We equip mine rescue stations and fit each machine to one mine's own instruments and radio. We need a tracked, remotely driven robot that enters a coal mine ahead of the rescue team, reports on the air, sends pictures and cuts its way through cable and bar.

1. Explosion protection for firedamp mines: IEC 60079-1 for power equipment, IEC 60079-11 for the gas and speech instruments. Electrical enclosures to IP67.
2. Drive power 3 kW at 48 V. At least 0.9 m/s on the level over rubble; 25° slopes up and down; holds still with power off. A stop control on the outside must cut the track and tool drives.
3. An eight-hour intermittent shift with two hours of level driving. Recharging without opening an enclosure.
4. Mass at most 430 kg. For the cage, at most 1,650 mm long, 950 mm wide and 1,150 mm high. At least 100 mm clear under the body when standing level.
5. Cuts the mine's 30 mm cable and 12 mm mild steel bar, between 250 and 900 mm above the floor, and reaches 600 mm ahead of the tracks at its best height. Lifts 5 kg at full reach.
6. Measures methane at least 1.2 m above the floor. Views ahead and behind, other gases, and two-way speech.
7. Works with our 2.4 GHz base radio, and for 900 m beyond the last point that radio reaches.
8. Carries our two instruments, each 124 x 80 x 105 mm high, on two M6 screws 110 mm apart, with 12 V and RS-485. We must be able to change them without opening the main electrical enclosure.
9. Twenty robots a year. Works cost aim €70,000 each, with no more than €5,000 for special tooling.
10. The maker is a steel fabricator with a machine shop. It has no foundry or moulding plant, and two fitters for assembly.

# The design

**What the slope and the gas decide**

I start with the climb. At 430 kg, 25° and a rolling resistance of 0.1, the tracks must pull 430 x 9.81 x (0.423 + 0.091) = 2.17 kN. Two 1.5 kW motors at 3,000 rpm are to give the 3 kW. Each drives through 10:1 and then 18 to 60 teeth, so a sprocket gets about 140 N m, with 280 N m at the peak. On a pitch radius of 112.5 mm that is 2.49 kN for the pair. At 510°/s the robot does 1.0 m/s.

Firedamp decides the material. The mining standard limits light metals on the outside, so an aluminium hull is out and the enclosures are steel. That costs mass, and I return to it in the check. A cast hull would need patterns, which eat into the €5,000 for tooling, and the maker has no foundry, so I weld laser-cut S355 plate and machine the joints afterwards.

**Four motors in one kind of shell**

Two track motors and two arm motors each sit in a flameproof steel tube with spigoted covers. All four shells use the same tube, saddles and covers, so one set of jigs serves them; that is a cost choice. A closed shell is 314 mm long. Two end to end across the robot need 628 mm, and there are 514 mm between the beam webs. I lay them lengthwise under the beams, two a side, with right-angle gearboxes.

The peak tooth force on a track pinion is 280 / 0.075 / cos 20° = 3.97 kN, 59 mm off the motor's axis. With the motor's own torque, that twists the gearbox on its cover with 244 N m. Four M6 screws of class 12.9 hold it by friction: 4 x 14 kN x 0.12 x 54.8 mm = 368 N m. A pilot centres the gearbox. The clocking pin is a diamond pin, because a round one would fight the pilot over the scatter of their distance.

**Tracks on rubble**

Making our own belt needs a mould, so I buy an endless antistatic rubber belt, 120 mm wide with a steel cord. Rigid wheels would leave the load on a few of them over rubble. Instead, four road wheels a side hang on trailing legs with spring dampers and 37 mm of travel. The fifth shares a rocker with a smaller wheel that leads the belt up to the idler. The mean load is 4,218 N / 10 = 422 N a road wheel. Leg and crank have equal levers at rest, so a spring pressed 15 mm needs about 28 N/mm. The idler slides 25 mm back to fit the belt; a jack screw then pushes it forward, up to 10 mm past its normal place to take up stretch.

**The box**

The battery lies at the bottom under a 12 mm deck, with the drives above it. A raised hood at the front of the lid makes room for the router and controller. The lid's flame path is 26 mm wide, ground after welding, with the seal outside it. At a test pressure of 1 MPa, the 621 x 356 mm inside the seal lifts with 221 kN, or 7.4 kN on each of thirty screws on average. My highest plate stress is an estimated 305 MPa, in the battery deck, against a yield of 355 MPa.

A separate terminal box at the rear holds the isolating barrier for the instruments. They bolt to the beam tops and plug in there, so the main lid stays shut when they are changed. The motor cables plug in underneath, above a skid plate. The stop button breaks the coil of the contactor that feeds all four drives. Two diodes in series keep the charging socket's pins dead.

**An arm without wires**

The obvious arm has a motor at each joint. A shell with motor and gearbox weighs about 18 kg. Two of them 0.35 m out add 2 x 18 x 9.81 x 0.35 = 124 N m at the shoulder. The arm itself, about 20 kg centred 0.33 m out, and the 5 kg load at 0.65 m already ask 65 + 32 = 97 N m. The sum of 221 N m exceeds the 200 N m I can rate the shoulder for, and power cables would have to cross moving joints.

So both arm motors stay on the chassis. A 750 W motor turns all three joints through dog clutches, and a 50 W motor turns the cams that choose between them. The price is that only one joint moves at a time. Roller chains pass over the shoulder axis, so their lengths don't change as the arm swings. At the 32 N m peak a chain on a 22.9 mm radius pulls 1.4 kN.

The shoulder has a 28:1 worm and the wrist a 38:1 worm. For the shoulder wheel and the mitre gears I buy stock items, which saves cutters. A tolerance ring lets the shoulder slip at 300 to 400 N m.

The shears use a screw with right-hand and left-hand M18 x 1.5 threads. It draws two nuts together, and toggle links spread the blade levers. Shearing 12 mm bar takes about 40 kN (113 mm² at 350 MPa). With the bar in the blades' notches that needs 20 kN between the nuts, and 49 N m at the screw with friction of 0.1, or 68 N m at 0.15. A 3:1 reducer at the screw's foot gives 65 N m, 80 N m at the peak, and keeps that torque off the chains. The blades are 10 mm hardened tool steel.

**Beyond the radio**

A fibre unreeled from the base would spend its length where radio still works. The robot instead carries 1,000 m in a drum, and a small relay box with its own battery and radio. It drops the box where the signal fades and pays out fibre from there, so the fibre lies still behind it.

The methane sensor sits on a rod that swings up from the right wall. Its 15 N m gearmotor has about 4 N m of rod and sensor to lift. I use the same shaft to drop the relay: from 98° on, past the measuring position, the rod winds a wire that lifts two hooks, and a spring throws the box off. That saves another motor and another sealed shaft.

**Building and servicing it**

The box, the two track units and the arm are built separately, so the two fitters can work side by side. The belts go on with the idlers slid back; then each track unit bolts under the filled box with six M8 screws. After that come the lid, the arm, the drum and the relay. The arm is built from its left plate across; its cams are timed before the chains are closed. With the skid plate off, a motor is unplugged below the terminal box and comes out with its shell. For an arm motor, the belt and the rocker on that side must come off first, because the rocker covers one of the shell's bolts.

**Check against the brief**

- Explosion protection and IP67: to be tested and certified. The flat joints are at least 25 mm wide.
- Drive: 1.0 m/s for the 0.9 asked, met. The 3 kW is not shown: the 70 A fuse passes 48 x 70 = 3.36 kW, so motors and drives must be 89% efficient, or the fuse larger. The 25° climb is not yet shown: at 495 kg it needs 2.49 kN, which is all that the motors are rated for. It needs a 17-tooth pinion, for 2.64 kN at 0.95 m/s. The motors' heat on a long climb and the belts' grip are to be tested. Downhill the motors hold back 495 x 9.81 x (0.423 - 0.091) = 1.61 kN; where that power goes with a full battery must be worked out. Parked there, each motor's spring brake must hold 3.5 N m, to be confirmed on purchase. The outside stop is met.
- Shift: to be tested. The battery holds 48 x 40 = 1,920 Wh. Eight hours of electronics take about 300 Wh, and level driving about 495 x 9.81 x 0.1 x 1.0 m/s / 0.7 = 690 W, which leaves roughly 2.3 h of it. Recharging through the sockets is met.
- Mass: missed. I estimate 495 kg against 430 kg; steel enclosures are the reason. I see no cheap way to shed 65 kg, so I ask the buyer: can the cage and the lifting gear take 495 kg?
- Size: met, at about 1,460 mm long with the arm upright, 862 mm wide and 1,028 mm high, within 1,650, 950 and 1,150. Clearance is met, with 100 mm asked: 115 mm under the relay cradle at 430 kg, and about 2 mm less at 495 kg, where each spring carries some 60 N more. It shrinks further as the legs compress.
- Cutting: the mouth opens to 32 mm, so the cable fits. Both cuts are to be tested; at high friction the bar uses the motor's peak.
- Reach: met, 697 mm ahead of the tracks (600 asked), up to 1,028 mm (900) and down to 227 mm or lower (250). A cable flat on the floor is out of reach.
- Lifting 5 kg: met on torque, with 97 of 200 N m, but holding it safely is missed. That relies on the worm locking itself, which needs friction above about 0.08; to be tested under vibration. Shaking could let the arm drop, so the worm's shaft needs a spring-loaded friction disc of 5 N m; without friction in the worm, the load turns it with 97 / 28 = 3.5 N m. The disc's lining, spring and room are still to be worked out: the arm's tie bar is in the way, and can rise only 12 mm before its bolt heads meet the arm's side plates. The disc's heat in coal dust is to be tested.
- Sensing: methane at 1.40 m, above the 1.2 m asked, met. Gas and speech units are fitted, met. The cameras stand on posts of 268 mm, which put the lenses at 789 mm. With posts 200 mm shorter, the hood's top at 577 mm would hide the floor ahead for about 13 m, and the drum's top, at 602 mm, would stand above the rear lens. Over hood and drum, the lenses see the floor from 789 x 266 / 212 = 990 mm ahead and 789 x 532 / 187 = 2,240 mm behind. So the view behind is met, but the view ahead only partly: the upright arm hides much of the way to the right, and the operator must lower it to look there. I ask the buyer if that will do; otherwise a second front camera is needed.
- Range: 1,000 m of fibre for 900 m, met. Whether router and relay can talk to the base's 2.4 GHz radio is not shown; I need its protocol from the buyer. The relay's release on a slope is to be tested.
- Instruments: met, though the relay box and the terminal cover must come off first, with the latch's wire and spring unhooked.
- Cost: not costed. Each robot must be priced against €70,000 and the jigs against €5,000, and the fitters' time worked out for twenty a year. Welded plate, common shells, stock gears and the bought belt serve it.

Some weak spots stay open. The final gears run in open-gear grease, and their guards don't keep the coal dust out; a seal or a greasing interval must be worked out. Bare, they could draw in a hand, so a guard of 2 mm sheet steel surrounds each gear and its pinion. It goes on before the track motor, whose pinion slides in through it. Above the beam, a welded cheek closes the guard's outer side, 10 mm clear of the latch's wire. Below, the beam's web closes it, but the gear reaches past the web's rear end. There a slot up to 618 - 604 = 14 mm wide stays open, and a fingertip could reach the teeth. A steel strip 16 mm wide, welded to the web's end, must close it. The shear reducer's small pinion carries up to 32 / 0.009 = 3.6 kN on 16 mm of face, so its flanks and end play need watching. That presses the flanks with about 1,900 MPa, too much for tempered 42CrMo4, so the pair needs case-hardened steel. The cutter head bears about 1.4 kN sideways, less than the tracks can push, so the operator mustn't ram with it. To prevent it, the track drives need a current limit and a speed limit while the arm is out.

**An arm that may drop**

The model that follows still lacks the friction disc and the strips that close the gear guards. Both hold up its release, as do the other open points above and the buyer's answers on the mass, the view ahead and the radio.

design.py (build123d, millimetres) builds the pieces and their assembly, and ends with product, the parts list, where each made piece names the folder of its shop programs. Part 1 of 6:

FILE: design.py
"""Tracked mine rescue robot: flameproof box, two sprung track units, fibre drum, and an arm with shears.

Places are given as (forward, left, up) from the floor under the middle of the tracks.
"""

from contextlib import contextmanager
from functools import cache
from math import acos, asin, atan2, ceil, copysign, cos, degrees, dist, hypot, pi, radians, sin, sqrt, tan

from build123d import *


HEADING = Rot(0, 0, -90)
FWD, LEFT, UP = Vector(1, 0, 0), Vector(0, 1, 0), Vector(0, 0, 1)
SIDES = {"right": -1, "left": 1}
COARSE = {3: 0.5, 4: 0.7, 5: 0.8, 6: 1, 8: 1.25, 10: 1.5, 12: 1.75, 16: 2}
FINE = 1.5
PRESS, PLAY, KEY_PLAY, WELD_GAP = 0.04, 0.05, 0.07, 0.2
SEAT_6001, SEAT_6204, SEAT_6007, SEAT_32906 = 27.98, 46.98, 61.98, 46.98  # N7 housings
CIRCLIPS = {15: (14.3, 18.7, 1), 47: (49.5, 41, 1.75)}  # DIN 471 on a shaft, DIN 472 in a bore: groove, free edge, thickness
PLATE = 8
TIGHT_5, TIGHT_6, SLIP_6, TIGHT_8, SLIP_8, DOWEL_DEPTH = 4.98, 5.98, 6.02, 7.98, 8.02, 12  # a dowel is pressed into one piece and slips into the other

# Track beams
BEAM_REAR, BEAM_FRONT, BEAM_BOTTOM, BEAM_TOP = -604, 625, 130, 280
BEAM_INNER, WEB_Y = 115, 265
WEB_WINDOWS = [(-280, -180), (-115, -55), (70, 135), (250, 325)]

# Tracks and wheels
TRACK_Y, TRACK_W = 347.5, 120
CARCASS, CLEAT_H, BLOCK_H, LUG_H = 7, 3, 3, 14
CORD = CARCASS / 2  # the steel cord keeps its length, so it is the pitch line
WHEEL_W, RIM_W, TREAD_T, WHEEL_BOSS_R, RIM_POCKET = 115, 20, 6, 29, 15
WHEEL_Y = TRACK_Y - WHEEL_W / 2
LUG_W = WHEEL_W - 2 * RIM_W - 4  # the rims guide the lugs with 2 of play a side
ROAD_D, EXTRA_D, IDLER_D, ROLLER_D, SPROCKET_D = 134, 105, 154, 96, 218
ROAD_X = [-380 + 180 * k for k in range(5)]
ROAD_Z = ROAD_D / 2 + CARCASS + CLEAT_H + BLOCK_H
SPROCKET, IDLER, EXTRA = (-536, 234), (567, 241), (471, 116)
IDLER_DISH = 20
ROLLER_SEAT, ROLLER_BOSS = 3, 2.5  # from a return roller's guiding face in to its bearing, and out to the end of its boss
WHEEL_GAP, IDLER_GAP = WHEEL_W - 34, WHEEL_W - 32 - IDLER_DISH  # between the bearings
SLIDER, SLIDER_BOLT_X, TAKE_UP = (100, 64, 12), 32, (-25, 10)  # the idler's travel slackens the track by 42 or takes up 17
JACK, JACK_LUG = (IDLER[0] - 89, WEB_Y + 8, IDLER[1] - 13), (16, 24, 12)
SPROCKET_TEETH, STAYS, STAY_R, STAY_D, DISC_T = 18, 6, 72, 16, 6
TOOTHED_W, TOOTHED_BORE, SPROCKET_WEB_T = 70, 172, 6
CARTRIDGE_Y, CARTRIDGE_D, CARTRIDGE_SCREW_R, BEARING_GAP = 232, 74, 45, 60
HUB_Y = CARTRIDGE_Y + BEARING_GAP + 28
FINAL_M, FINAL_Z, FINAL_W, FINAL_Y = 2.5, 60, 22, 208  # the wheel runs through the beam's top, in a guard, hardened and in open-gear grease
PINION_Z, FINAL_HUB = 18, 18
SHAFT_KEYS = [(11, (FINAL_W - FINAL_HUB) / 2, 36, 8), (12.5, 154, 56, 10)]  # DIN 6885 seats: floor, middle, length, width

# Suspension; points on a leg or rocker are measured from its pivot
LEG_Y, LEG_T, LEG_PIVOT_D = 273, 12, 22
LEG_BOSS_D, LEG_BOSS_L, LEG_BUSH_D = 36, 32, 28
LEG_AXLE, LEG_CRANK = (-55, -92), (-18, 55)
PIVOT_Z = ROAD_Z - LEG_AXLE[1]
PIVOT_X = [x - LEG_AXLE[0] for x in ROAD_X[:4]]
ROCKER_X, ROCKER_EYE, ROCKER_SLANT = 410, (-4, -46), 148
LEG_SWING, ROCKER_SWING, DAMPER_STROKE = 28, 12, 28
ROCKER_AXLES = [(ROAD_X[4] - ROCKER_X, LEG_AXLE[1]), (EXTRA[0] - ROCKER_X, EXTRA[1] - PIVOT_Z)]
DAMPER_L, DAMPER_SEAT, EYE_W, DAMPER_Y, ROCKER_DAMPER_Y = 125, 20, 12, 299, 329
SPRING_D, SPRING_WIRE, SPRING_FREE = 36, 5, 100
SPRING_L = DAMPER_L - 2 * DAMPER_SEAT
ROCKER_DAMPER_L = DAMPER_L - 1  # the rocker meets its stop before its damper tops out
ROCKER_SPRING_D, ROCKER_SPRING_WIRE, ROCKER_SPRING_FREE, ROCKER_SPRING_L = 39, 7, 95, ROCKER_DAMPER_L - 2 * DAMPER_SEAT
ROCKER_STOP_D, BUFFER_D, BUFFER_BORE, BUFFER_L = 20, 26, 14, 14
VEE, VEE_Y, VEE_T, VEE_ARM, VEE_SLANT, VEE_TIE = (-27, 197), 361, 10, 160, 39, 85

# Flameproof motor shells
MOTOR_Y, MOTOR_Z = 160, 198
SHELL_L, SHELL_D, SHELL_BORE, SPIGOT_D, SPIGOT_L = 290, 118, 109, 110, 25
COVER_D, COVER_T, COVER_SCREW_R, SADDLE_T, SADDLE_BOLT = 146, 12, 67, 15, 50
SADDLE_DOWEL, SEAL_LEAD_IN = 28, 1.8
MOTOR_SCREW_R, GEARBOX_L, GEARBOX_W, GEARBOX_SCREWS = 46, 125, 90, [(x, y) for x in (-20, 20) for y in (-51, 51)]
MOTOR_L = {"Travel": 200, "Power": 150, "Selector": 100}
PILOT_D, PILOT_H, GEARBOX_DOWEL_Y = 50, 3, 51  # the pilot, H7/g6, centres a gearbox on its cover; a diamond pin clocks it
DIAMOND_SHANK, DIAMOND_HEAD, DIAMOND_SEAT = (4, 6), (5.99, 12), 3.98  # DIN 6321 C: diameter and length of the shank, n6, and the head, g6
DIAMOND_LAND, DIAMOND_FLANK, DIAMOND_NOSE = 1, 35, (15, 4)  # the nose: angle and length
SHELL_GLAND_R, SHELL_GLAND_ANGLE = 35, 30
PINION_X = SPROCKET[0] + sqrt((FINAL_M * (FINAL_Z + PINION_Z) / 2) ** 2 - (SPROCKET[1] - MOTOR_Z) ** 2)
ARM_DRIVE_X, MOTOR_DROP = 571, 4  # each arm motor slides down in slots to tension its chain
GUARD_Y, GUARD_T, CHEEK_GAP, GUARD_POSTS = 204, 2, 3, [(-596, 164), (-424, 258)]  # the final gears' guards
GUARD_RING = [(0, 0, 82), (PINION_X - SPROCKET[0], MOTOR_Z - SPROCKET[1], 48)]  # round the gear, and round the gearbox that carries the pinion
SADDLE_X = [x + way * (GEARBOX_L + COVER_T + along) for x, way in ((PINION_X, 1), (ARM_DRIVE_X, -1))
            for along in (SADDLE_T / 2, SHELL_L - SADDLE_T / 2)]

# Electric box
BOX_X, BOX_L, BOX_W, WALL_H = 107.5, 625, 360, 162
BOX_REAR, BOX_FRONT, FLOOR_Z = BOX_X - BOX_L / 2, BOX_X + BOX_L / 2, BEAM_TOP + PLATE
LID_L, LID_W, FLANGE_T, LID_T, FLANGE_W = 665, 400, 19, 14, 50
FLANGE_Z = FLOOR_Z + WALL_H
LID_Z = FLANGE_Z + FLANGE_T
LID_TOP = LID_Z + LID_T
LID_EDGE, LID_SINK = 11, 8.5
LID_SCREWS = [((LID_L - 2 * LID_EDGE) * (k / 9 - 0.5), s * (LID_W / 2 - LID_EDGE)) for s in (-1, 1) for k in range(10)]
LID_SCREWS += [(LID_EDGE - LID_L / 2, 63 * k) for k in range(-2, 3)]
LID_UNDER_SCREWS = [(LID_L / 2 - LID_EDGE, 48 * k) for k in range(-2, 3)]
GROOVE_W, GROOVE_DEPTH, FLAME_PATH = 4, 2.3, 25  # for 3 mm cord; the unbroken land inside it
LID_SEAL = (LID_L - 44, LID_W - 44, 20)  # length, width and corner; leaves a flame path of 26
FOOT_BOLTS = [(BOX_X + s * (BOX_L / 2 + 16), y) for s in (-1, 1) for y in (127, 152, 177)]
RIB_X = [35, 255, 414]
FLOOR_RIB_X, FLOOR_RIB_H = [BOX_X + 122 * (k - 1.5) for k in range(4)], 40  # 170 MPa at the test pressure of 1 MPa
HOOD_L, HOOD_W, HOOD_H = 248, 325, 94
HOOD_T, HOOD_TOP_T = 8, 10  # 230 MPa at the test pressure
HOOD_X = BOX_X + (LID_L - HOOD_L) / 2
LID_OPENING, EDGE_GUARD = HOOD_L - FLANGE_W - HOOD_T - 4, (15, 1.5, 275)  # under the hood; the guard: legs, wall and length
PORT_D, PORT_L, PORT_Z, SIDE_PORT_X, FRONT_PORT_Y, PORT_SPIGOT = 60, 75, 390, 212, 140, 30
LEDGE_Z, DECK_L, DECK_W, DECK_T = 360, 557, 292, 12  # 250 MPa over its opening at the test pressure, 305 between its screw rows
DECK_TOP = LEDGE_Z + PLATE + DECK_T
DECK_SCREWS = [(x, y) for x in (-266, -133, 0, 133, 266) for y in (-135, 135)] + [(-266, 0), (266, 0)]
TRAY_SCREWS = [(x, y) for x in (-200, 200) for y in (-135, 135)]
TRAY_T, SHORT_SPACER = 4, 6
TRAY_Z = DECK_TOP + SHORT_SPACER + TRAY_T
BATTERY, BATTERY_PLAY = (490, 230, 70), 2.6
BATTERY_GLAND_X, BATTERY_GLAND_Y, BATTERY_WIRE = 340, dict(plus=-12, minus=12), 6.5  # a gland for each wire
TERMINAL_L, TERMINAL_W, TERMINAL_H, TERMINAL_Z, TERMINAL_T = 170, 200, 120, 385, 11
TERMINAL_SCREWS = [(x, y) for x in (-110, -37, 37, 110) for y in (-70, 70)] + [(-110, -8), (110, -8)]  # the last two clear the latch
POWER_ENTRY_Y, POWER_ENTRY_Z, POWER_EXIT_X = (-64, -24, 24, 64), 402, -300
SIGNAL_ENTRY_Y, SIGNAL_ENTRY_Z = (0, 44), 426
SIDE_GLAND_X, SIDE_GLAND_Z = (-260, -295), 420
CABLE_BRIDGE, CABLE_BRIDGE_H, TIE_RAIL_X, TIE_RAIL_H, STAPLE_W = (-120, 44), 55, 20, 54, 160
SOCKET_L, PLUG_L = 28, 45  # the motor plugs under the terminal box
SKID_Z, SKID_T, SKID_POSTS = 158, 4, [(-222, 0), (-150, -74), (-150, 74), (105, -30), (105, 30)]
MOTOR_CABLE, FIELD_CABLE, THIN_CABLE = 13, 6, 3
CABLE_CLIP_X, CABLE_CLIP_Y = (300, 140, -20, -180), -207
KEY_SWITCH, CHARGE_SOCKET = (295, 420), (345, 420)  # in the left wall
STOP_BUTTON = (110, 420)  # in the left wall, in the open above the track
WALL_PLUG = (95, 420)
BARRIER, BARRIER_EAR, SAFE_PLUG_Y, SAFE_PLUG_Z, BUS_PLUG_Z = (80, 54, 20), 4, 28, 402, 369
PARTITION, PARTITION_Z, PARTITION_TIE = (72, 144, 4), 375, 63

# Units on the tray and the upper shelf: centre, then length, width and height
UNITS = {"Track drive": ([(5, -34), (5, 34)], (130, 60, 45)), "Arm drive": ([(-5, -100), (-5, 100)], (110, 50, 36)),
         "Distribution block": ([(165, 0)], (40, 90, 36)), "Contactor": ([(265, 45)], (44, 40, 42)),
         "Fuse": ([(275, -45)], (64, 26, 26)), "Converter": ([(150, 105)], (70, 45, 24)), "Charge diodes": ([(300, 90)], (36, 26, 22))}
EAR = 7
SHELF_X, SHELF_L, SHELF_W, POST_H = 308, 140, 236, 80
SHELF_POSTS = [(x, y) for x in (-61, 61) for y in (-109, 109)]
SHELF_Z = TRAY_Z + POST_H + TRAY_T
BOARD, BOARD_Y, BOARD_HOLES = (120, 110), -45, [(x, y) for x in (-55, 55) for y in (-50, 50)] + [(0, -50), (0, 50)]
SOCKETS = {  # on the controller board: pin 1's place and the row's angle, then the nets
    "J1": ((-54, 34, 90), ("VIN", "GND")), "J2": ((-54, -10, 90), ("CANH", "CANL", "GND")), "J3": ((-54, 21, 90), ("STOP", "COIL")),
    "J4": ((-54, -36, 90), ("+12V", "GND", "FIELD_A", "FIELD_B", "+12V", "STOP")), "J5": ((12, -49, 0), ("ROD_A", "ROD_B", "GND", "ROD_DOWN", "ROD_UP", "ROD_RELEASE")),
    "J6": ((-38, -49, 0), ("+12V", "GND", "RANGE1")), "J7": ((-54, 6, 90), ("+12V", "GND", "RANGE2")),
    "J8": ((54, -34, 90), ("+12V", "GND", "RANGE3")), "J9": ((54, 30, 90), ("+12V", "GND", "RANGE4")), "J10": ((20, 49, 0), ("LINK_A", "LINK_B", "GND"))}
SOCKET_PITCH = {"XH": 2.5, "PH": 2}  # JST series
# XH where pins 1 and 2 are 12 V and ground, and PH for the rest, so that no other lead fits a supply socket
SOCKET_SERIES = {reference: "XH" if pins[0] in ("VIN", "+12V") else "PH" for reference, (_, pins) in SOCKETS.items()}
ROUTER, ROUTER_Y = (90, 80, 28), 60

# Fibre drum, cameras, rod and relay box
DRUM_X, DRUM_D, DRUM_H, DRUM_T, DRUM_SLOTS, SLOT_W, SLOT_H, SLOT_Z = -240, 400, 116, 2, 20, 30, 76, 54
DRUM_BAND_H, DRUM_CAP_D = 16, DRUM_D + 2 * DRUM_T + WELD_GAP
SEAM_ANGLE, SEAM_WAY = 11.5, -47
PAY_OUT, SPOUT_R = SEAM_WAY + SEAM_ANGLE + 11 * (360 - 2 * SEAM_ANGLE) / (DRUM_SLOTS - 1), 197
DRUM_LUGS, DRUM_LUG_R, COIL_D, COIL_H = (118, 180, 242), 187, 350, 104
APRON_L, APRON_T, OUTRIGGER_Y, APRON_SCREW_X = 220, 3, 130, (-428, -245)
LID_REAR = BOX_X - LID_L / 2
FIBRE_X, COUPLER_H = -150, 20
CAMERA, CAMERA_X, CAMERA_Y, CAMERA_POST_H, CAMERA_SEAL_Z = (84, 184, 76), 132, 96, 268, 253  # the lenses look over hood and drum
CAMERA_SPIGOT, CAMERA_LOCKS, CAMERA_LOCK_DROP, DOG_POINT = 42, (-30, 30), 8, (4, 3)  # two dog points enter blind holes in the spigot
AERIAL, AERIAL_H = (-362, 187), 272
INSTRUMENT, INSTRUMENT_X, INSTRUMENT_Y = (96, 80, 105), -350, 175
ROD_X, ROD_Y, ROD_Z, ROD_L, ROD_D = 378, -232, 428, 915, 12
ROD_NOSE, ROD_BOSS_D, ROD_SCREW_R = ROD_X + 16, 36, 13
ROD_UP, ROD_RELEASE = 90, 145
RELAY_X, RELAY_Z, RELAY, CRADLE_KNEE = -520, 262, (43, 150, 200), 330
RELAY_BACK_T = 6  # 240 MPa at the test pressure
FIBRE_EYE_Y, FIBRE_EYE, FIBRE_GRIP_L, FIBRE_GRIP_RISE, FIBRE_PLUG_L = -40, (22, 14, 4), 50, 9.8, 55  # the eye: outside, bore, thickness
RELAY_COVER_T, RELAY_FLANGE_T, RELAY_BOSS_Y, RELAY_BOSS_H = 9, 7, 44, 22
RELAY_UNIT, RELAY_UNIT_Z, RELAY_FITTINGS = (80, 94, 44), -18, [(y, 58) for y in (-34, 0, 34)]
EJECTOR_Z, EJECTOR_D, EJECTOR_WIRE, EJECTOR_L, EJECTOR_FREE = 233, 40, 2.5, 36, 105
RELAY_FOOT, LEDGE_W, KEEPER_X, KEEPER_Y = RELAY_Z - RELAY[2] / 2 - 19, 32, 25, 45
RELAY_SCREWS = [(x, y) for x in (-84, 84) for y in (-109, 0, 109)] + [(0, -109), (0, 109)]
TERMINAL_SEAL, RELAY_SEAL = (TERMINAL_W + 4, TERMINAL_H + 4, 12), (RELAY[1] + 4, RELAY[2] + 4, 12)
COVER_X = BOX_REAR - TERMINAL_L - 2 * TERMINAL_T
LATCH, CRADLE_Y, HOOK_Y, HOOK_L, HOOK_DROP, HOOK_SLANT, LEVER_Y, LEVER_L = (-460, 400), 93, 66, 129, 92, 10.5, -246, 75
LATCH_ROD, HOOK_TAIL, LEVER_D, SPRING_HOLE, SPRING_EYE = 8, 20, 10, 68, (-310, LEVER_Y)
LATCH_SPRING_D, LATCH_SPRING_WIRE, LATCH_SPRING_L, LATCH_SPRING_FREE = 18, 2.6, 145, 119
WIRE_EYES = [(ROD_X, LEVER_Y), (-580, LEVER_Y)]
# The release wire winds on a drum that is loose on the rod's hub. A pin in the hub meets the drum's pin only at 98 degrees, so a gas reading leaves the latch alone.
# The hooks lose the relay box's back at 19 degrees of the latch (134 of the rod), and clear its flange at 25 (143).
LATCH_OPEN, WIRE_HOLE, WIRE_D = 27, 52, 2
WIRE_DRUM_D, WIRE_DRUM_L, WIRE_R, WIRE_Z, WIRE_END, PICK_PIN_R = 46, 11, 22, 7, 150, 18
REST_PIN_R, DRUM_FLAT, DRUM_FLAT_H, HUB_PIN_Z = 17, 5, 4.5, WIRE_DRUM_L + 3

# Arm; points on it are (forward, up) from the shoulder
SHOULDER_X, SHOULDER_Z, ARM_L = 690, 364, 664
CHAIN_PITCH, CHAIN_ROLLER, TOOTH_W = 9.525, 6.35, 5.3  # ISO 606 06B
CHAIN_TEETH, LARGE_TEETH, LARGE_ROWS = 15, 16, ("power_base", "power_arm", "selector_base")  # so that every chain has an even count of links
TIP_D = {CHAIN_TEETH: 50, LARGE_TEETH: 53}
ROW_GAP = 15
# The power chains run close to the plates, where their pull bends the shafts least.
ROWS = dict(power_in=-69.4, power_base=-84.4, power_arm=-69.4, power_top=82, wrist=61, selector_in=48, selector_base=-26, selector_arm=-44.5)
BASE_CLUTCH, LOWER_CLUTCH, UPPER_CLUTCH, WRIST_WORM = (-114, 0), (0, 180.5), (0, 289.5), (62.5, 355)
ARM_CAM, BASE_CAM = (9, 233), (-57, 0)
FORK_L = dist(ARM_CAM, LOWER_CLUTCH)
ECCENTRIC_D, ECCENTRIC_T, ECCENTRIC_THROW, CHAIN_POST_D = 32, 5, 8, 14  # the chain tensioners
CHAIN_POSTS = dict(power_base=(-57, -32), power_arm=(17, 55), power_top=(-30, 228), wrist=(51, 296))
CHAIN_BLOCK_SCREWS = [(3, 62), (26, 56)]
CHEEK_Y, SIDE_Y, SIDE_T, BASE_Y = 92, 100, 6, 102.4
CHEEK_BOLTS, BASE_BOLTS, TIE_BAR = [(-21, 130), (21, 130)], [(-160, -18), (-160, 18)], (0, 92)
CHEEK_DOWELS, BASE_DOWELS = [(-31, 120), (31, 120)], [(-160, -32), (-160, 32)]  # they carry the shoulder's torque in shear
DOWEL_POSITION = 0.02  # the zone, across, in which each hole of a pair of round dowels lies
SHOULDER_RANGE, STOP_ARC, STOP_R = (-5, 105), (200, 230), 30  # a block on each base plate runs in a notch of the cheek
SIDE_OUTLINE = [(-40, 112), (40, 112), (40, 270), (88, 317), (104, 350), (72, 394), (-13, 368), (-40, 336)]
ARM_FOOT_X, ARM_FOOT_T, ARM_FOOT_BOLTS = 496, 10, [(470, 140), (520, 140), (495, 178)]
UPRIGHT_X, UPRIGHT_W, UPRIGHT_H, UPRIGHT_T = 490, 53, 155, 10
SHAFT_D, BUSH_D, PIN_D = 15, 19, 5
BORE = SHAFT_D + 0.04  # F8 on ground h6 stock
BUSH_BORE = SHAFT_D + 0.1  # a bush closes by about its interference
HUB_SCREW_R = 23.5
WORM_M, WRIST_TEETH, WORM_Q = 2.5, 38, 12  # a worm's pitch diameter is WORM_Q modules
SHOULDER_M, SHOULDER_TEETH, SHOULDER_WHEEL_W, WORM_Y = 3, 28, 24, 70
WORM_HUB, WORM_L, WORM_HUB_D, SHOULDER_WORM_HUB_D = 12, 36, 23, 27
WORM_MID = WORM_HUB + WORM_L / 2
LEAD_ANGLE = degrees(atan2(1, WORM_Q))
WORM_SLANT = degrees(asin(SHOULDER_M * (SHOULDER_TEETH + WORM_Q) / 2 / -BASE_CLUTCH[0]))
WORM_REACH = -BASE_CLUTCH[0] * cos(radians(WORM_SLANT))
WHEEL_PHASE, WHEEL_SCREW_R = 90 + WORM_SLANT + 180 / SHOULDER_TEETH, 20.5
SLIP_RING, SLIP_RING_Z, SLIP_FLANGE = (58, 60, 20), 5, (66, 3)  # bore, outside and width; the hub's flange
SHOULDER_HUB_L = CHEEK_Y - WORM_Y + SHOULDER_WHEEL_W / 2
MITRE_M, MITRE_Z, MITRE_FRONT, MITRE_BACK, MITRE_PIN = 2, 30, 23, 45, 39.5
BACKLASH = 0.2

# Clutches, measured along their shaft from CLUTCH_Y
CLUTCH_Y = dict(shoulder=0, wrist=17, shears=-2)
SLEEVE_BACK, SLEEVE_L, DOG_H, DOG_D, DOG_HUB, DOG_SEAT, DOG_END, CUP_BACK, CUP_FLOOR = -14, 24, 5, 36, 15.5, 25, 47, -45, -35
CLUTCH_CLIPS, CLUTCH_KEY, DOG_GAP, DOG_ROOT = (19.3, 49.1), (4.5, -4, 28, 5), (-0.6, 9.4), 0.5
SLEEVE_D, FORK_T = 33, 8
COLLAR_D, COLLAR_BORE, COLLAR_T, COLLAR_Z = 41, 31.5, 5, FORK_T / 2 + 0.25
NEUTRAL, SHIFT = -1.5, 6  # the dogs stand 2 apart in neutral, and 4 deep in gear
FORK_HUB_L, FOLLOWER_R, TAPPET_ANGLE = 12, 18, 45
TAPPET_SKEW = degrees(acos(-ARM_CAM[0] / FORK_L)) - TAPPET_ANGLE
CAM_D, CAM_RECESS_D, CAM_L, CAM_BACK, CAM_PIN, CAM_TILT = 44, 25, 23, 33, 5.5, 30
CAM_EDGE = FOLLOWER_R - (SHIFT + 3 / cos(radians(CAM_TILT)) - 3) / tan(radians(CAM_TILT))
# A cam is flat but for one slope, which lets dogs meet within 52 degrees of its lowest place. The arm's cam turns by selector less shoulder,
# so the controller adds the shoulder's angle for shears and wrist. In every gear and pose the other two tappets stay 80 degrees off, on the flat.
GEAR_AT = dict(shoulder=90, shears=175, wrist=175 + 2 * TAPPET_ANGLE)
CLUTCH_SPRING_D, CLUTCH_SPRING_WIRE, CLUTCH_SPRING_FREE = 25, 1.8, 38
CLUTCH_SPRING_L = SLEEVE_BACK + NEUTRAL - CUP_FLOOR

# Wrist and shears, as heights above the shoulder
BRIDGE_Z, BRIDGE_T, BRIDGE_SCREW_X, BRIDGE_DOWEL_X = 336.5, 12, (-9, 5), (-20, 16)
CASE_Z, CASE_TOP, CASE_D, POCKET_Z, WRIST_WHEEL_W, WRIST_WHEEL_BORE, WRIST_SCREW_R = 349.5, 412, 135, 386, 11, 62, 38
CASE_SCREW_R, CASE_SCREW_ANGLES = 54, (60, 150, 210, 300)
REDUCER_M, REDUCER_IN, REDUCER_OUT, REDUCER_SHIFT, POCKET_D = 1.5, 12, 36, 0.5, 57  # 3:1 keeps the chains and shafts at 26 N m, 32 at most
SCREW_X = REDUCER_M * (REDUCER_IN + REDUCER_OUT) / 2
BLOCK_SCREWS, GUIDE_X = [(x, y) for x in (17, 55) for y in (-15, 15)], 35
SCREW_Z, SCREW_D, REDUCER_TOP, REDUCER_PIN_Z = 378.5, 18, 404, 409
JAW_L, JAW_R, BLADE_T, BLADE_BEVEL, ELBOW = 54, 32, 10, 60, (64, -102)
LEVER_LOBES = [(0, 0, 15), (26, -27, 11), (48, -53, 9), (*ELBOW, 10)]
EDGE_R, EDGE_CENTRE, EDGE_SPAN = 50, (-50.5, 39), (-20, 22)  # the hollow edge holds 30 mm cable
NOTCH, NOTCH_D = (-5, 21.5), 12.5  # for 12 mm bar; fully shut, the two notches pass each other by 1
PIVOT_D, LINK_PIN_D, YOKE_W, YOKE_T, YOKE_FOOT = 16, 10, 37, 25, 16
NUT_W, UPPER_NUT_H, NUT_UNDER, NUT_OVER = 24, 26, 12, 20  # the lower nut reaches so far under and over its pins
BLADE_Z = ARM_L - JAW_L
LOWER_NUT_Z, NUT_PIN_X, NUT_OPEN, NUT_SHUT = 471, 17, 19, 10
YOKE_Z = LOWER_NUT_Z + NUT_OVER + 2 * NUT_SHUT
LINK_L = hypot(ELBOW[0] - NUT_PIN_X, BLADE_Z + ELBOW[1] - LOWER_NUT_Z)

S235, S355, C45, ALLOY = "mild steel S235", "structural steel S355", "steel C45", "alloy steel 42CrMo4"
STAINLESS, BRONZE = "stainless steel 304", "phosphor bronze"
ORANGE, BLACK, GREY = "#f4602c paint", "#26272b paint", "#3b3d42 paint"
BLACKENED, ZINC = "blackened steel", "zinc steel"


# ---------------------------------------------------------------- sketches and features that many pieces share

PIECES = {}
ON_BASE = (Align.CENTER, Align.CENTER, Align.MIN)


def piece_name(function):
    return function.__name__.removeprefix("make_").replace("_", " ").capitalize()


def made(material, finish, **more):
    def enter(function):
        PIECES[piece_name(function)] = dict(folder=function.__name__.removeprefix("make_"), material=material, finish=finish, **more)
        return function
    return enter


def bought(what, finish, grams, material="steel", **more):
    def enter(function):
        PIECES[piece_name(function)] = dict(bought=what, finish=finish, grams=grams, material=material, **more)
        return function
    return enter


def thread(male, d, start, end, pitch=None):
    return {"male": male, "d": d, "pitch": pitch or COARSE[d], "from": list(start), "to": list(end)}


def polar(radius, angle, centre=(0, 0)):
    return centre[0] + radius * cos(radians(angle)), centre[1] + radius * sin(radians(angle))


def ring_of(radius, count, start=0, centre=(0, 0)):
    return [polar(radius, start + 360 * k / count, centre) for k in range(count)]


def half_section(outside, inside=(), start=0, edge=0.5):
    """Half section about Z from steps of (diameter, length). Outer corners are chamfered, but not beside narrow steps."""
    def stairs(steps):
        z, points = start, []
        for d, length in steps:
            points += [Vector(d / 2, 0, z), Vector(d / 2, 0, z + length)]
            z += length
        return points

    corners = stairs(outside) + stairs(inside or [(0, sum(length for _, length in outside))])[::-1]
    points = []
    for a, b, c in zip(corners[-1:] + corners, corners, corners[1:] + corners):
        if edge and b.X > 0 and (b - a).cross(c - b).Y < 0 and min((b - a).length, (c - b).length) > 3.2 * edge:
            points += [b + (a - b).normalized() * edge, b + (c - b).normalized() * edge]
        else:
            points.append(b)
    return Face(Wire.make_polygon(points))


def holes(d, points):
    """Round holes in the open sketch."""
    with Locations(*points):
        Circle(d / 2, mode=Mode.SUBTRACT)


def drill(d, depth, mouths, way=-UP):
    """Holes in the open part, from each mouth along way."""
    with Locations(*[Plane(mouth, z_dir=way) for mouth in mouths]):
        Cylinder(d / 2, depth, align=ON_BASE, mode=Mode.SUBTRACT)


def tap(d, depth, mouths, way=-UP):
    """Blind threads, with the core hole three pitches deeper."""
    drill(d, depth, mouths, way)
    drill(round(d - COARSE[d] + 0.01, 1), depth + 3 * COARSE[d], mouths, way)


def countersink(d, points, top):
    """Seats for ISO 10642 screws."""
    with Locations(*[(x, y, top) for x, y in points]):
        CounterSinkHole(d / 2 + 0.25, 1.12 * d + 0.1, counter_sink_angle=90)


def pin_holes(*heights):
    drill(PIN_D, 80, [(40, 0, z) for z in heights], -FWD)


def keyway(width, reach):
    """DIN 6885 keyway, D10, through a hub, toward +X."""
    Box(reach, width + KEY_PLAY, 400, align=(Align.MIN, Align.CENTER, Align.CENTER), mode=Mode.SUBTRACT)


def key_outline(floor, middle, length, width):
    with BuildSketch(Plane((floor, 0, middle), x_dir=UP, z_dir=FWD)) as seat:
        SlotOverall(length, width)
    return seat.sketch


def tangents(circles):
    """For circles (x, y, r) in anticlockwise order: the outward angle of the straight that leaves each. One that presses from outside has a negative r."""
    return [degrees(atan2(b[1] - a[1], b[0] - a[0]) - acos((a[2] - b[2]) / dist(a[:2], b[:2])))
            for a, b in zip(circles, circles[1:] + circles)]


def loop_edges(circles, grow=0):
    angles, edges = tangents(circles), []
    for k, (a, b) in enumerate(zip(circles, circles[1:] + circles)):
        wrap = (angles[k] - angles[k - 1]) % (360 if a[2] > 0 else -360)
        edges.append(Edge.make_three_point_arc(*[polar(a[2] + grow, angles[k - 1] + wrap * t, a) for t in (0, 0.5, 1)]))
        edges.append(Edge.make_line(polar(a[2] + grow, angles[k], a), polar(b[2] + grow, angles[k], b)))
    return edges


def wrapped(circles, grow=0):
    """The face inside a band that is stretched round the circles."""
    return Face(Wire(loop_edges(circles, grow)))


def sector(inner, outer, start, end):
    """Part of a ring, between two angles."""
    arcs = [Edge.make_three_point_arc(*[polar(r, a) for a in (start, (start + end) / 2, end)]) for r in (outer, inner)]
    return Face(Wire(arcs + [Edge.make_line(polar(inner, a), polar(outer, a)) for a in (start, end)]))


def station(edges, along):
    """The place so far along a loop: X runs with it, Y points inward."""
    along %= sum(e.length for e in edges)
    for edge in edges:
        if along <= edge.length + 1e-9:
            way = edge.tangent_at(along / edge.length)
            return Location(edge.position_at(along / edge.length), (0, 0, degrees(atan2(way.Y, way.X))))
        along -= edge.length


def half_tooth(module, teeth, radius, backlash=BACKLASH, shift=0):
    """Half the angle that a 20 degree involute tooth spans at that radius."""
    pressure = radians(20)
    roll = acos(min(1, module * teeth / 2 * cos(pressure) / radius))
    return degrees((pi / 2 + 2 * shift * tan(pressure) - backlash / module) / teeth + tan(pressure) - pressure - tan(roll) + roll)


def gear_outline(module, teeth, shift=0):
    pitch = module * teeth / 2
    tip, root = pitch + (shift + 1) * module, pitch + (shift - 1.25) * module
    foot = max(root, pitch * cos(radians(20)))
    flank = [(r, half_tooth(module, teeth, r, shift=shift)) for r in (foot + (tip - foot) * t for t in (0, 0.12, 0.35, 0.65, 1))]
    edges, step = [], 360 / teeth
    for middle in (step * k for k in range(teeth)):
        rising, falling = ([polar(r, middle + s * a) for r, a in flank] for s in (-1, 1))
        floor = [polar(root, middle + a) for a in (flank[0][1], step / 2, step - flank[0][1])]
        edges += [Edge.make_three_point_arc(*side[k:k + 3]) for side in (rising, falling) for k in (0, 2)]
        edges += [Edge.make_three_point_arc(rising[-1], polar(tip, middle), falling[-1]), Edge.make_three_point_arc(*floor)]
        if foot > root:
            edges += [Edge.make_line(falling[0], floor[0]), Edge.make_line(polar(root, middle - flank[0][1]), rising[0])]
    face = Face(Wire(edges))
    return face if face.normal_at().Z > 0 else -face


def worm_teeth(teeth, width):
    """Right-handed wheel teeth from Z = 0; a tooth points along X at mid width."""
    twist = degrees(width * tan(radians(LEAD_ANGLE)) / (WORM_M * teeth / 2))
    return Solid.extrude_linear_with_rotation(gear_outline(WORM_M, teeth).rotate(Axis.Z, -twist / 2), (0, 0, 0), (0, 0, width), twist)


def chain_radius(teeth):
    return CHAIN_PITCH / 2 / sin(pi / teeth)


def roller_gap(teeth=CHAIN_TEETH):
    return wrapped([(chain_radius(teeth), 0, CHAIN_ROLLER / 2 + 0.08), (chain_radius(teeth) + 5, 0, 5.5)])


def chain_gaps(start, teeth=CHAIN_TEETH):
    with BuildSketch(Plane.XY.offset(start)) as gaps:
        with PolarLocations(0, teeth):
            add(roller_gap(teeth))
    return gaps.sketch


def turned(outside, inside=(), start=0, edge=0.5):
    with BuildPart() as piece:
        revolve(half_section(outside, inside, start, edge), Axis.Z)
    return piece.part


def flat(length, width, thickness, *bores):
    """A rectangular plate about the origin, with bores of (diameter, centres)."""
    with BuildPart() as plate:
        with BuildSketch():
            Rectangle(length, width)
            for d, centres in bores:
                holes(d, centres)
        extrude(amount=thickness)
    return plate.part


def coil(outer, wire, length):
    return turned([(outer, length)], [(outer - 2 * wire, length)], edge=0)


# ---------------------------------------------------------------- standard parts; screws in tapped holes are locked with thread adhesive

CAP_HEAD = {3: 5.5, 4: 7, 5: 8.5, 6: 10, 8: 13}
SOCKET = {3: 2.5, 4: 3, 5: 4, 6: 5, 8: 6}
FLATS = {6: 10, 8: 13, 10: 16, 12: 18, 16: 24}
BEARINGS = {"6001": (12, 28, 8), "6005": (25, 47, 12), "6204": (20, 47, 14), "6007": (35, 62, 14), "32906": (30, 47, 12)}


def hexagon(flats, z=0):
    with BuildSketch(Plane.XY.offset(z)) as outline:
        RegularPolygon(flats / 2, 6, major_radius=False)
    return outline.sketch


def make_cap_screw(d, length):
    with BuildPart() as screw:
        revolve(half_section([(d, length), (CAP_HEAD[d], d)], start=-length, edge=0), Axis.Z)
        extrude(hexagon(SOCKET[d], d / 2), d, mode=Mode.SUBTRACT)
    return screw.part


def make_countersunk_screw(d, length):
    with BuildPart() as screw:
        with BuildSketch(Plane.XZ):
            Polygon((0, -length), (d / 2, -length), (d / 2, -0.62 * d), (1.12 * d, 0), (0, 0), align=None)
        revolve(axis=Axis.Z)
        extrude(hexagon(0.6 * d, -d / 2), d, mode=Mode.SUBTRACT)
    return screw.part


def make_set_screw(d, length):
    with BuildPart() as screw:
        revolve(half_section([(d, length)], start=-length, edge=0), Axis.Z)
        extrude(hexagon(d / 2, -d / 2), d, mode=Mode.SUBTRACT)
    return screw.part


def make_bolt(d, length):
    with BuildPart() as bolt:
        revolve(half_section([(d, length)], start=-length, edge=0), Axis.Z)
        extrude(hexagon(FLATS[d]), {6: 4, 8: 5.3, 10: 6.4}[d])
    return bolt.part


def make_lock_nut(d):
    body, height = {8: (6.8, 9.2), 12: (10.8, 14.4), 16: (14.8, 19.6)}[d]
    with BuildPart() as nut:
        extrude(hexagon(FLATS[d]), body)
        Cylinder(0.45 * FLATS[d], height, align=ON_BASE)
        Hole(d / 2)
    return nut.part


def make_thin_nut(d):
    with BuildPart() as nut:
        extrude(hexagon(FLATS[d]), d / 2)
        Hole(d / 2)
    return nut.part


def make_washer(d):
    bore, outside, thickness = {8: (8.4, 16, 1.6), 10: (10.5, 20, 2), 12: (13, 24, 2.5)}[d]
    return turned([(outside, thickness)], [(bore, thickness)], edge=0)


def make_clip(groove):
    outside, thickness = {7: (14, 0.9), 12: (23, 1.3)}[groove]
    with BuildPart() as clip:
        with BuildSketch():
            Circle(outside / 2)
            Circle(groove / 2, mode=Mode.SUBTRACT)
            Rectangle(outside, 0.85 * groove, align=(Align.MIN, Align.CENTER), mode=Mode.SUBTRACT)
        extrude(amount=thickness)
    return clip.part


def make_circlip(seat):
    groove, edge, thickness = CIRCLIPS[seat]
    with BuildPart() as ring:
        extrude(sector(*sorted((groove / 2, edge / 2)), 12, 348), thickness, dir=UP)
    return ring.part


def make_inner_ring(code):
    bore, outside, width = BEARINGS[code]
    return turned([(bore + 0.32 * (outside - bore), width)], [(bore, width)], edge=0)


def make_outer_ring(code):
    bore, outside, width = BEARINGS[code]
    return turned([(outside, width)], [(bore + 0.32 * (outside - bore) + 0.1, width)], edge=0)


def make_spring_pin(length):
    return turned([(PIN_D, length)], [(PIN_D - 2, length)], start=-length / 2, edge=0)


def make_dowel(d, length):
    return turned([(d, length)], start=-length)


def make_key(width, height, length):
    with BuildPart() as key:
        extrude(key_outline(0, 0, length, width), height)
    return key.part


def make_gland(cable):
    d, flats, height = (12, 15, 22) if cable < 7 else (20, 24, 28)
    with BuildPart() as gland:
        revolve(half_section([(d, 13.5), (flats + 1.5, height - 5.5)], start=-8, edge=0), Axis.Z)
        fillet(gland.edges().sort_by(Axis.Z)[-1], 3)
        extrude(hexagon(flats), 3.5)
        Hole(cable / 2 + 0.1)
    return gland.part


def standard(name, what, **more):
    PIECES[name] = dict(bought=what, **more)
    return name


def cap_screw(d, length):
    return standard(f"Cap screw M{d}x{length}", f"ISO4762 M{d}x{length}", finish=BLACKENED)


def countersunk_screw(d, length):
    return standard(f"Countersunk screw M{d}x{length}", f"ISO10642 M{d}x{length}", finish=BLACKENED)


def set_screw(d, length):
    return standard(f"Set screw M{d}x{length}", f"ISO4026 M{d}x{length}")


def bolt(d, length):
    return standard(f"Bolt M{d}x{length}", f"ISO4017 M{d}x{length}")


def lock_nut(d):
    return standard(f"Lock nut M{d}", f"ISO7040 M{d}")


def thin_nut(d):
    return standard(f"Thin nut M{d}", f"ISO4035 M{d}")


def washer(d):
    return standard(f"Washer M{d}", f"ISO7089 M{d}")


def clip(groove):
    return standard(f"Clip {groove}", f"DIN6799 {groove}")


def circlip(seat):
    groove, _, thickness = CIRCLIPS[seat]
    return standard(f"Circlip {seat}", f"DIN {471 + (groove > seat)} circlip {seat} x {thickness}", material="spring steel", finish=BLACKENED, flexible=True)


def spring_pin(length):
    return standard(f"Spring pin {length}", f"ISO 8752 spring pin {PIN_D} x {length}", material="spring steel", finish=BLACKENED, grams=length / 10)


def dowel(d, length):
    return standard(f"Dowel {d}x{length}", f"ISO 8734 hardened dowel pin {d} x {length}", material="steel", finish="steel")


def key(width, height, length):
    return standard(f"Key {width}x{height}x{length}", f"DIN 6885 A parallel key {width} x {height} x {length}", material="steel", finish="steel")


def gland(cable):
    d, grams = (12, 25) if cable < 7 else (20, 65)
    return standard(f"Gland {cable}", f"flameproof brass cable gland, {d} x 1.5, for {cable} mm cable", material="brass", finish="nickel", grams=grams,
                    threads=[thread(True, d, (0, 0, 0), (0, 0, -8), FINE)])


def bearing_rings(code):
    named = {"6007": ("deep groove ball bearing 6007-2RS, 35 x 62 x 14", 55, 100), "32906": ("tapered roller bearing 32906, 30 x 47 x 12", 24, 50)}
    if code in named:
        what, *weights = named[code]
        return [standard(f"{ring} ring {code}", what, material="steel", finish="steel", grams=grams) for ring, grams in zip(("Inner", "Outer"), weights)]
    return [standard(f"{ring} ring {code}", f"BEARING {code}") for ring in ("Inner", "Outer")]


# ---------------------------------------------------------------- track units

ROLLERS = [polar(VEE_ARM, angle, VEE) for angle in (VEE_SLANT, 180 - VEE_SLANT)]
DAMPER_POSTS = [(x + LEG_CRANK[0] + DAMPER_L, PIVOT_Z + LEG_CRANK[1]) for x in PIVOT_X]
ROCKER_POST = polar(ROCKER_DAMPER_L, ROCKER_SLANT, (ROCKER_X + ROCKER_EYE[0], PIVOT_Z + ROCKER_EYE[1]))
ROCKER_LOBES = [(0, 0, 25), (*ROCKER_AXLES[0], 21), (*ROCKER_AXLES[1], 21)]
ROCKER_BUMP, ROCKER_STOP = [polar(along, angle + 90, polar(ROCKER_LOBES[0][2] + d / 2, angle, (ROCKER_X, PIVOT_Z))) for angle, along, d in
                            ((tangents(ROCKER_LOBES)[0] - ROCKER_SWING, 50, BUFFER_D), (tangents(ROCKER_LOBES)[2], -55, ROCKER_STOP_D))]
INSTRUMENT_SCREWS = [(INSTRUMENT_X + s * (INSTRUMENT[0] / 2 + EAR), INSTRUMENT_Y) for s in (-1, 1)]


@made(S355, BLACK)
def make_beam_web():
    with BuildPart() as web:
        with BuildSketch():
            Polygon((BEAM_REAR, BEAM_TOP), (BEAM_REAR, BEAM_BOTTOM + 30), (BEAM_REAR + 60, BEAM_BOTTOM), (BEAM_FRONT - 90, BEAM_BOTTOM),
                    (BEAM_FRONT, BEAM_BOTTOM + 45), (BEAM_FRONT, BEAM_TOP), align=None)
            for rear, front in WEB_WINDOWS:
                with Locations(((rear + front) / 2, BEAM_BOTTOM + 30)):
                    RectangleRounded(front - rear, 28, 5, mode=Mode.SUBTRACT)
            holes(CARTRIDGE_D, [SPROCKET])
            holes(8, ring_of(CARTRIDGE_SCREW_R, 4, 45, SPROCKET))
            holes(LEG_PIVOT_D + WELD_GAP, [(x, PIVOT_Z) for x in PIVOT_X + [ROCKER_X]])
            with Locations(*[(IDLER[0] + s * SLIDER_BOLT_X + sum(TAKE_UP) / 2, IDLER[1]) for s in (-1, 1)]):
                SlotCenterToCenter(TAKE_UP[1] - TAKE_UP[0], 10.5, mode=Mode.SUBTRACT)
            holes(20 + WELD_GAP, [VEE])
            holes(14 + WELD_GAP, DAMPER_POSTS + [ROCKER_POST, ROCKER_BUMP, ROCKER_STOP])
            holes(11, [(x, MOTOR_Z + s * SADDLE_BOLT) for x in SADDLE_X[:2] for s in (-1, 1)])
            with Locations(*[(x, MOTOR_Z + s * SADDLE_BOLT - MOTOR_DROP / 2) for x in SADDLE_X[2:] for s in (-1, 1)]):
                SlotCenterToCenter(MOTOR_DROP, 10.5, rotation=90, mode=Mode.SUBTRACT)
            holes(SLIP_6, [(x, MOTOR_Z - SADDLE_DOWEL) for x in SADDLE_X[:2]])
        extrude(amount=PLATE)
    return web.part


@made(S355, BLACK)
def make_beam_top():
    outer, notch_x, notch_y = WEB_Y - PLATE, -440, FINAL_Y + FINAL_W + 5  # the final gear stands up through the notch
    with BuildPart() as top:
        with BuildSketch():
            Polygon((notch_x, BEAM_INNER), (BEAM_FRONT, BEAM_INNER), (BEAM_FRONT, outer), (BEAM_REAR, outer), (BEAM_REAR, notch_y),
                    (notch_x, notch_y), align=None)
            holes(8, FOOT_BOLTS + ARM_FOOT_BOLTS)
            holes(6, INSTRUMENT_SCREWS + [(x, -y) for x, y in WIRE_EYES + [SPRING_EYE]])
            holes(4, [(x, -CABLE_CLIP_Y) for x in CABLE_CLIP_X])
        extrude(amount=PLATE)
    return top.part


def stud(spigot, *steps, edge=0.5):
    """A weld stud, with its shoulder on Z = 0."""
    return turned([spigot, *steps], start=-spigot[1], edge=edge)


def damper_stud(reach):
    return stud((14, PLATE), (20, reach), (12 - PLAY, EYE_W + 0.4), (6.2, 2), (8, 11), edge=0.3)


@made(S355, BLACK)
def make_pivot_stud():
    return stud((LEG_PIVOT_D, PLATE), (34, LEG_Y - 2 - WEB_Y), (LEG_PIVOT_D - 2 * PLAY, 36.4), (9.4, 3.5), (12, 15.5))


@made(S355, BLACK)
def make_wheel_axle():
    return stud((20, LEG_T), (28, WHEEL_Y - LEG_Y - LEG_T), (20, 14), (19, WHEEL_GAP), (20, 14), (12, 22))


@made(S235, BLACKENED)
def make_wheel_spacer():  # it takes the press's and the nut's force past the balls
    return turned([(25, WHEEL_GAP)], [(21, WHEEL_GAP)], edge=0)


@made(S235, BLACKENED)
def make_idler_spacer():
    return turned([(30, IDLER_GAP)], [(25, IDLER_GAP)], edge=0)


@made(S355, BLACK)
def make_idler_axle():
    return stud((LEG_PIVOT_D, SLIDER[2]), (40, WHEEL_Y - WEB_Y - SLIDER[2] - 3), (31, 3), (25, 12), (24, IDLER_GAP), (20, 14), (12, 22))


@made(S355, BLACK)
def make_idler_slider():
    return flat(*SLIDER, (LEG_PIVOT_D + WELD_GAP, [(0, 0)]), (10, [(s * SLIDER_BOLT_X, 0) for s in (-1, 1)]))


@made(S235, BLACK)
def make_jack_lug():  # its screw pushes the slider forward
    return flat(*JACK_LUG, (8, [(0, 0)]))


@made(S355, BLACK)
def make_tension_post():
    return stud((20, PLATE), (25, VEE_Y - WEB_Y), (16 - PLAY, 2 * VEE_T - 0.5), (12, 19))


@made(S355, BLACK)
def make_beam_stud():
    return damper_stud(DAMPER_Y - WEB_Y)


@made(S355, BLACK)
def make_long_beam_stud():
    return damper_stud(ROCKER_DAMPER_Y - WEB_Y)


@made(S355, BLACK)
def make_leg_stud():
    return damper_stud(DAMPER_Y - LEG_Y - LEG_T)


@made(S355, BLACK)
def make_rocker_stud():
    return damper_stud(ROCKER_DAMPER_Y - LEG_Y - LEG_T)


@made(S355, BLACK)
def make_rocker_stop():  # it takes the spring's preload, and a step under the extra wheel
    return stud((14, PLATE), (ROCKER_STOP_D, LEG_Y + LEG_T - WEB_Y))


@made(S355, BLACK)
def make_bump_stud():
    return stud((14, PLATE), (20, LEG_Y - 1 - WEB_Y), (BUFFER_BORE, BUFFER_L))


@bought("polyurethane buffer sleeve 26 x 14 x 14, 90 Shore A", "black rubber", 6, "TPU")
def make_bump_buffer():
    return turned([(BUFFER_D, BUFFER_L)], [(BUFFER_BORE - 0.3, BUFFER_L)])


@made(S355, BLACK)
def make_leg():
    with BuildPart() as leg:
        with BuildSketch():
            add(wrapped([(0, 0, 25), (*LEG_AXLE, 21)]))
            add(wrapped([(0, 0, 24), (*LEG_CRANK, 16)]))
            holes(LEG_BOSS_D + WELD_GAP, [(0, 0)])
            holes(20 + WELD_GAP, [LEG_AXLE])
            holes(14 + WELD_GAP, [LEG_CRANK])
        extrude(amount=LEG_T)
    return leg.part


@made(S355, BLACK)
def make_rocker():
    with BuildPart() as rocker:
        with BuildSketch():
            add(wrapped(ROCKER_LOBES))
            holes(LEG_BOSS_D + WELD_GAP, [(0, 0)])
            holes(20 + WELD_GAP, ROCKER_AXLES)
            holes(14 + WELD_GAP, [ROCKER_EYE])
        extrude(amount=LEG_T)
    return rocker.part

@made(S355, BLACK)
def make_leg_boss():
    return turned([(LEG_BOSS_D, LEG_T), (40, LEG_BOSS_L - LEG_T)], [(LEG_BUSH_D, LEG_BOSS_L)])


@made(BRONZE, "bronze")
def make_leg_bush():
    return turned([(LEG_BUSH_D + PRESS, 12), (36, 2)], [(LEG_PIVOT_D, 14)], start=-12)


@bought("DIN 9021 wide washer 13 x 37 x 3", ZINC, 22)
def make_leg_washer():
    return turned([(37, 3)], [(13, 3)], edge=0)


def wheel_blank(d, dish=0):
    """Two rims on a waist that clears the track's lugs, bored for two bearings and the cap."""
    step, seat = 4 + dish / 2, BEARINGS["6005" if dish else "6204"][2]
    waist = WHEEL_W - 2 * RIM_W - 4 - step
    bore = [(SEAT_6204, seat), (40, WHEEL_W - 20 - seat - dish), (SEAT_6204, 20)] + [(76, dish)] * bool(dish)
    return turned([(d, RIM_W), (d - 40, 4), (56, waist), (d - 40, step), (d, RIM_W)], bore, edge=1)


def twin_wheel(d):
    with BuildPart() as wheel:
        add(wheel_blank(d))
        with BuildSketch():  # the inner rim is hollowed
            Circle(d / 2 - TREAD_T)
            Circle(WHEEL_BOSS_R, mode=Mode.SUBTRACT)
        extrude(amount=RIM_POCKET, mode=Mode.SUBTRACT)
    return wheel.part


@made(C45, GREY)
def make_road_wheel():
    return twin_wheel(ROAD_D)


@made(C45, GREY)
def make_extra_wheel():
    return twin_wheel(EXTRA_D)


@made(C45, GREY)
def make_idler():
    return wheel_blank(IDLER_D, IDLER_DISH)


@made(C45, GREY)
def make_wheel_cap():
    return turned([(27, 1), (46, 5)], [(12.5, 6)])


@made(S355, BLACK)
def make_tension_arm():
    with BuildPart() as arm:
        with BuildSketch():
            add(wrapped([(0, 0, 17), (VEE_ARM, 0, 22)]))
            holes(16, [(0, 0)])
            holes(8, [(VEE_TIE, 0)])
            holes(28 + WELD_GAP, [(VEE_ARM, 0)])
        extrude(amount=VEE_T)
    return arm.part


@made(S355, BLACK)
def make_roller_axle():
    end = [(12, 14), (9.4, 3), (12.8, 1.5), (20, 14)]  # the short land centres the washer
    return turned(end + [(28, WHEEL_W - 2 * (RIM_W - ROLLER_SEAT))] + end[::-1], start=RIM_W - ROLLER_SEAT - 32.5)


@made(C45, GREY)
def make_return_roller():
    """Its bearing lies between a lip and a circlip, which takes the lugs' thrust."""
    groove, width = CIRCLIPS[47][0], CIRCLIPS[47][2] + 0.1
    bore = [(SEAT_6204, ROLLER_BOSS + ROLLER_SEAT - width), (groove, width), (SEAT_6204, 14), (34, RIM_W - ROLLER_SEAT - 14)]
    return turned([(60, ROLLER_BOSS), (ROLLER_D, RIM_W)], bore, start=-ROLLER_BOSS, edge=1)


@bought("short turnbuckle M8, body 74, eye and eye, 110 to 155 between the eyes, with lock nuts", ZINC, 90)
def make_turnbuckle():
    half = VEE_TIE * cos(radians(VEE_SLANT))
    with BuildPart() as buckle:
        with BuildSketch():
            SlotOverall(74, 20)
            SlotOverall(54, 11, mode=Mode.SUBTRACT)
            with Locations((-half, 0), (half, 0)):
                Circle(9)
            holes(8.4, [(-half, 0), (half, 0)])
        extrude(amount=8)
        with Locations(*[Plane((s * 14, 0, 4), z_dir=FWD * s) for s in (-1, 1)]):
            Cylinder(3.6, half - 20, align=ON_BASE)
    return buckle.part


DAMPER = "hydraulic damper with threaded body for a spring, 125 mm between eyes, 28 mm stroke"
RING_T = 6


def damper_end(outside, inside):
    """An eye about Y at the origin, slim enough for the spring and its ring to pass over it."""
    with BuildPart() as end:
        Sphere(11)
        Box(22, EYE_W, 22, mode=Mode.INTERSECT)
        revolve(half_section(outside, start=8), Axis.Z)
        drill(12, EYE_W, [(0, EYE_W / 2, 0)], -LEFT)
        for d, top, depth in inside:
            drill(d, depth, [(0, 0, top)])
    return end.part


@bought(DAMPER, BLACKENED, 140, threads=[thread(True, 24, (0, 0, 13), (0, 0, 40), FINE)])
def make_damper_body():
    return damper_end([(11, 5), (24, 57)], [(10.1, 70, 8), (18.1, 62, 8 + DAMPER_STROKE)])


@bought(DAMPER, "chrome", 90)
def make_damper_rod():
    return damper_end([(11, DAMPER_SEAT - 12), (SPRING_D, 4), (24, 3), (10, 40), (18, 8)], [])


@made(S355, ZINC, threads=[thread(False, 24, (0, 0, 0), (0, 0, RING_T), FINE)])
def make_preload_ring():
    return turned([(SPRING_D, RING_T)], [(24, RING_T)])


@made("spring steel", ZINC)
def make_suspension_spring():
    return coil(SPRING_D, SPRING_WIRE, SPRING_L)


@made("spring steel", ZINC)
def make_rocker_spring():
    """The front wheel carries the most, 800 N, on the shortest lever."""
    return coil(ROCKER_SPRING_D, ROCKER_SPRING_WIRE, ROCKER_SPRING_L)


@bought("endless rubber track belt 120 x 39.2 x 74, antistatic and flame-retardant, with steel cord", "#3a3a3d rubber", 5800, "rubber")
def make_track():
    wheels = [(*SPROCKET, SPROCKET_D / 2), (ROAD_X[0], ROAD_Z, ROAD_D / 2), (ROAD_X[4], ROAD_Z, ROAD_D / 2), (*EXTRA, EXTRA_D / 2),
              (*IDLER, IDLER_D / 2)] + [(*centre, ROLLER_D / 2 - 0.3) for centre in ROLLERS]  # the tensioning rollers press into the rubber
    edges, pitch_r = loop_edges(wheels, CORD), SPROCKET_D / 2 + CORD
    length = sum(e.length for e in edges)
    count = round(length / (2 * pi * pitch_r / SPROCKET_TEETH))
    rearmost = radians((180 - tangents(wheels)[-1]) % 360) * pitch_r
    pitches = [station(edges, rearmost + length * k / count) * Pos(0, CORD) for k in range(count)]

    def tooth(inner, inner_w, outer, outer_w):
        return Face(Wire.make_polygon([(inner_w / 2, inner), (-inner_w / 2, inner), (-outer_w / 2, outer), (outer_w / 2, outer)]))

    with BuildPart() as track:
        with BuildSketch(Plane.XY.offset(-TRACK_W / 2)):
            add(wrapped(wheels, CARCASS))
            add([place * tooth(-3, 25, -CARCASS - CLEAT_H, 20) for place in pitches])
            add(wrapped(wheels), mode=Mode.SUBTRACT)
        extrude(amount=TRACK_W)
        block = Solid.extrude(tooth(-CARCASS - 2, 17, -CARCASS - CLEAT_H - BLOCK_H, 15), UP * 20)
        lug = Pos(0, 0, -LUG_W / 2) * Solid.extrude(tooth(LUG_H, 8, -2, 19), UP * LUG_W)
        add([place * solid for place in pitches for solid in [lug] + [Pos(0, 0, z) * block for z in (-58, -26, 6, 38)]], clean=False)
    return track.part


@made(S355, GREY)
def make_track_sprocket():
    """Its rounded teeth bear on a lug's whole flank: three lugs take the peak pull of 2.5 kN with 1 MPa."""
    rim = SPROCKET_D / 2
    with BuildPart() as wheel:
        with BuildSketch() as outline:
            Circle(rim)
            with PolarLocations(0, SPROCKET_TEETH):
                Polygon((rim - LUG_H - 2, -5.5), (rim + 1, -11.5), (rim + 1, 11.5), (rim - LUG_H - 2, 5.5), align=None, mode=Mode.SUBTRACT)
            fillet(outline.vertices(), 3)
            holes(TOOTHED_BORE, [(0, 0)])
        extrude(amount=TOOTHED_W)
    return wheel.part


@made(S355, GREY)
def make_sprocket_web():
    with BuildPart() as web:
        with BuildSketch():
            Circle((TOOTHED_BORE - WELD_GAP) / 2)
            holes(50 + WELD_GAP, [(0, 0)])
            holes(STAY_D + WELD_GAP, ring_of(STAY_R, STAYS))
            holes(36, ring_of(57, STAYS, 30))
        extrude(amount=SPROCKET_WEB_T)
    return web.part


@made(S355, GREY)
def make_sprocket_disc():
    with BuildPart() as disc:
        with BuildSketch():
            Circle(SPROCKET_D / 2)
            holes(50 + WELD_GAP, [(0, 0)])
        extrude(amount=DISC_T)
    return disc.part


@made(S355, GREY)
def make_sprocket_ring():
    with BuildPart() as ring:
        with BuildSketch():
            Circle(SPROCKET_D / 2)
            holes(112, [(0, 0)])
            holes(STAY_D + WELD_GAP, ring_of(STAY_R, STAYS))
        extrude(amount=DISC_T)
    return ring.part


@made(S355, GREY)
def make_sprocket_stay():
    return turned([(STAY_D, WHEEL_W - DISC_T)], edge=0)


@made(S355, GREY)
def make_sprocket_hub():
    length, seat = WHEEL_Y + WHEEL_W - HUB_Y, TRACK_Y + SPROCKET_WEB_T / 2 - HUB_Y
    with BuildPart() as hub:
        revolve(half_section([(42, 1), (45, 10), (50, seat - 11), (58, length - seat - DISC_T), (50, DISC_T)], [(35, length)]), Axis.Z)
        keyway(10, 20.8)
    return hub.part


@made(ALLOY, "steel")
def make_sprocket_shaft():
    with BuildPart() as shaft:
        revolve(half_section([(29.98, FINAL_HUB + FINAL_W), (42, 2), (35, HUB_Y - CARTRIDGE_Y), (35 - PLAY, 84), (16, 27)], start=-FINAL_HUB), Axis.Z)
        for seat in SHAFT_KEYS:
            extrude(key_outline(*seat), 10, mode=Mode.SUBTRACT)
        tap(10, 20, [(0, 0, -FINAL_HUB)], UP)
    return shaft.part
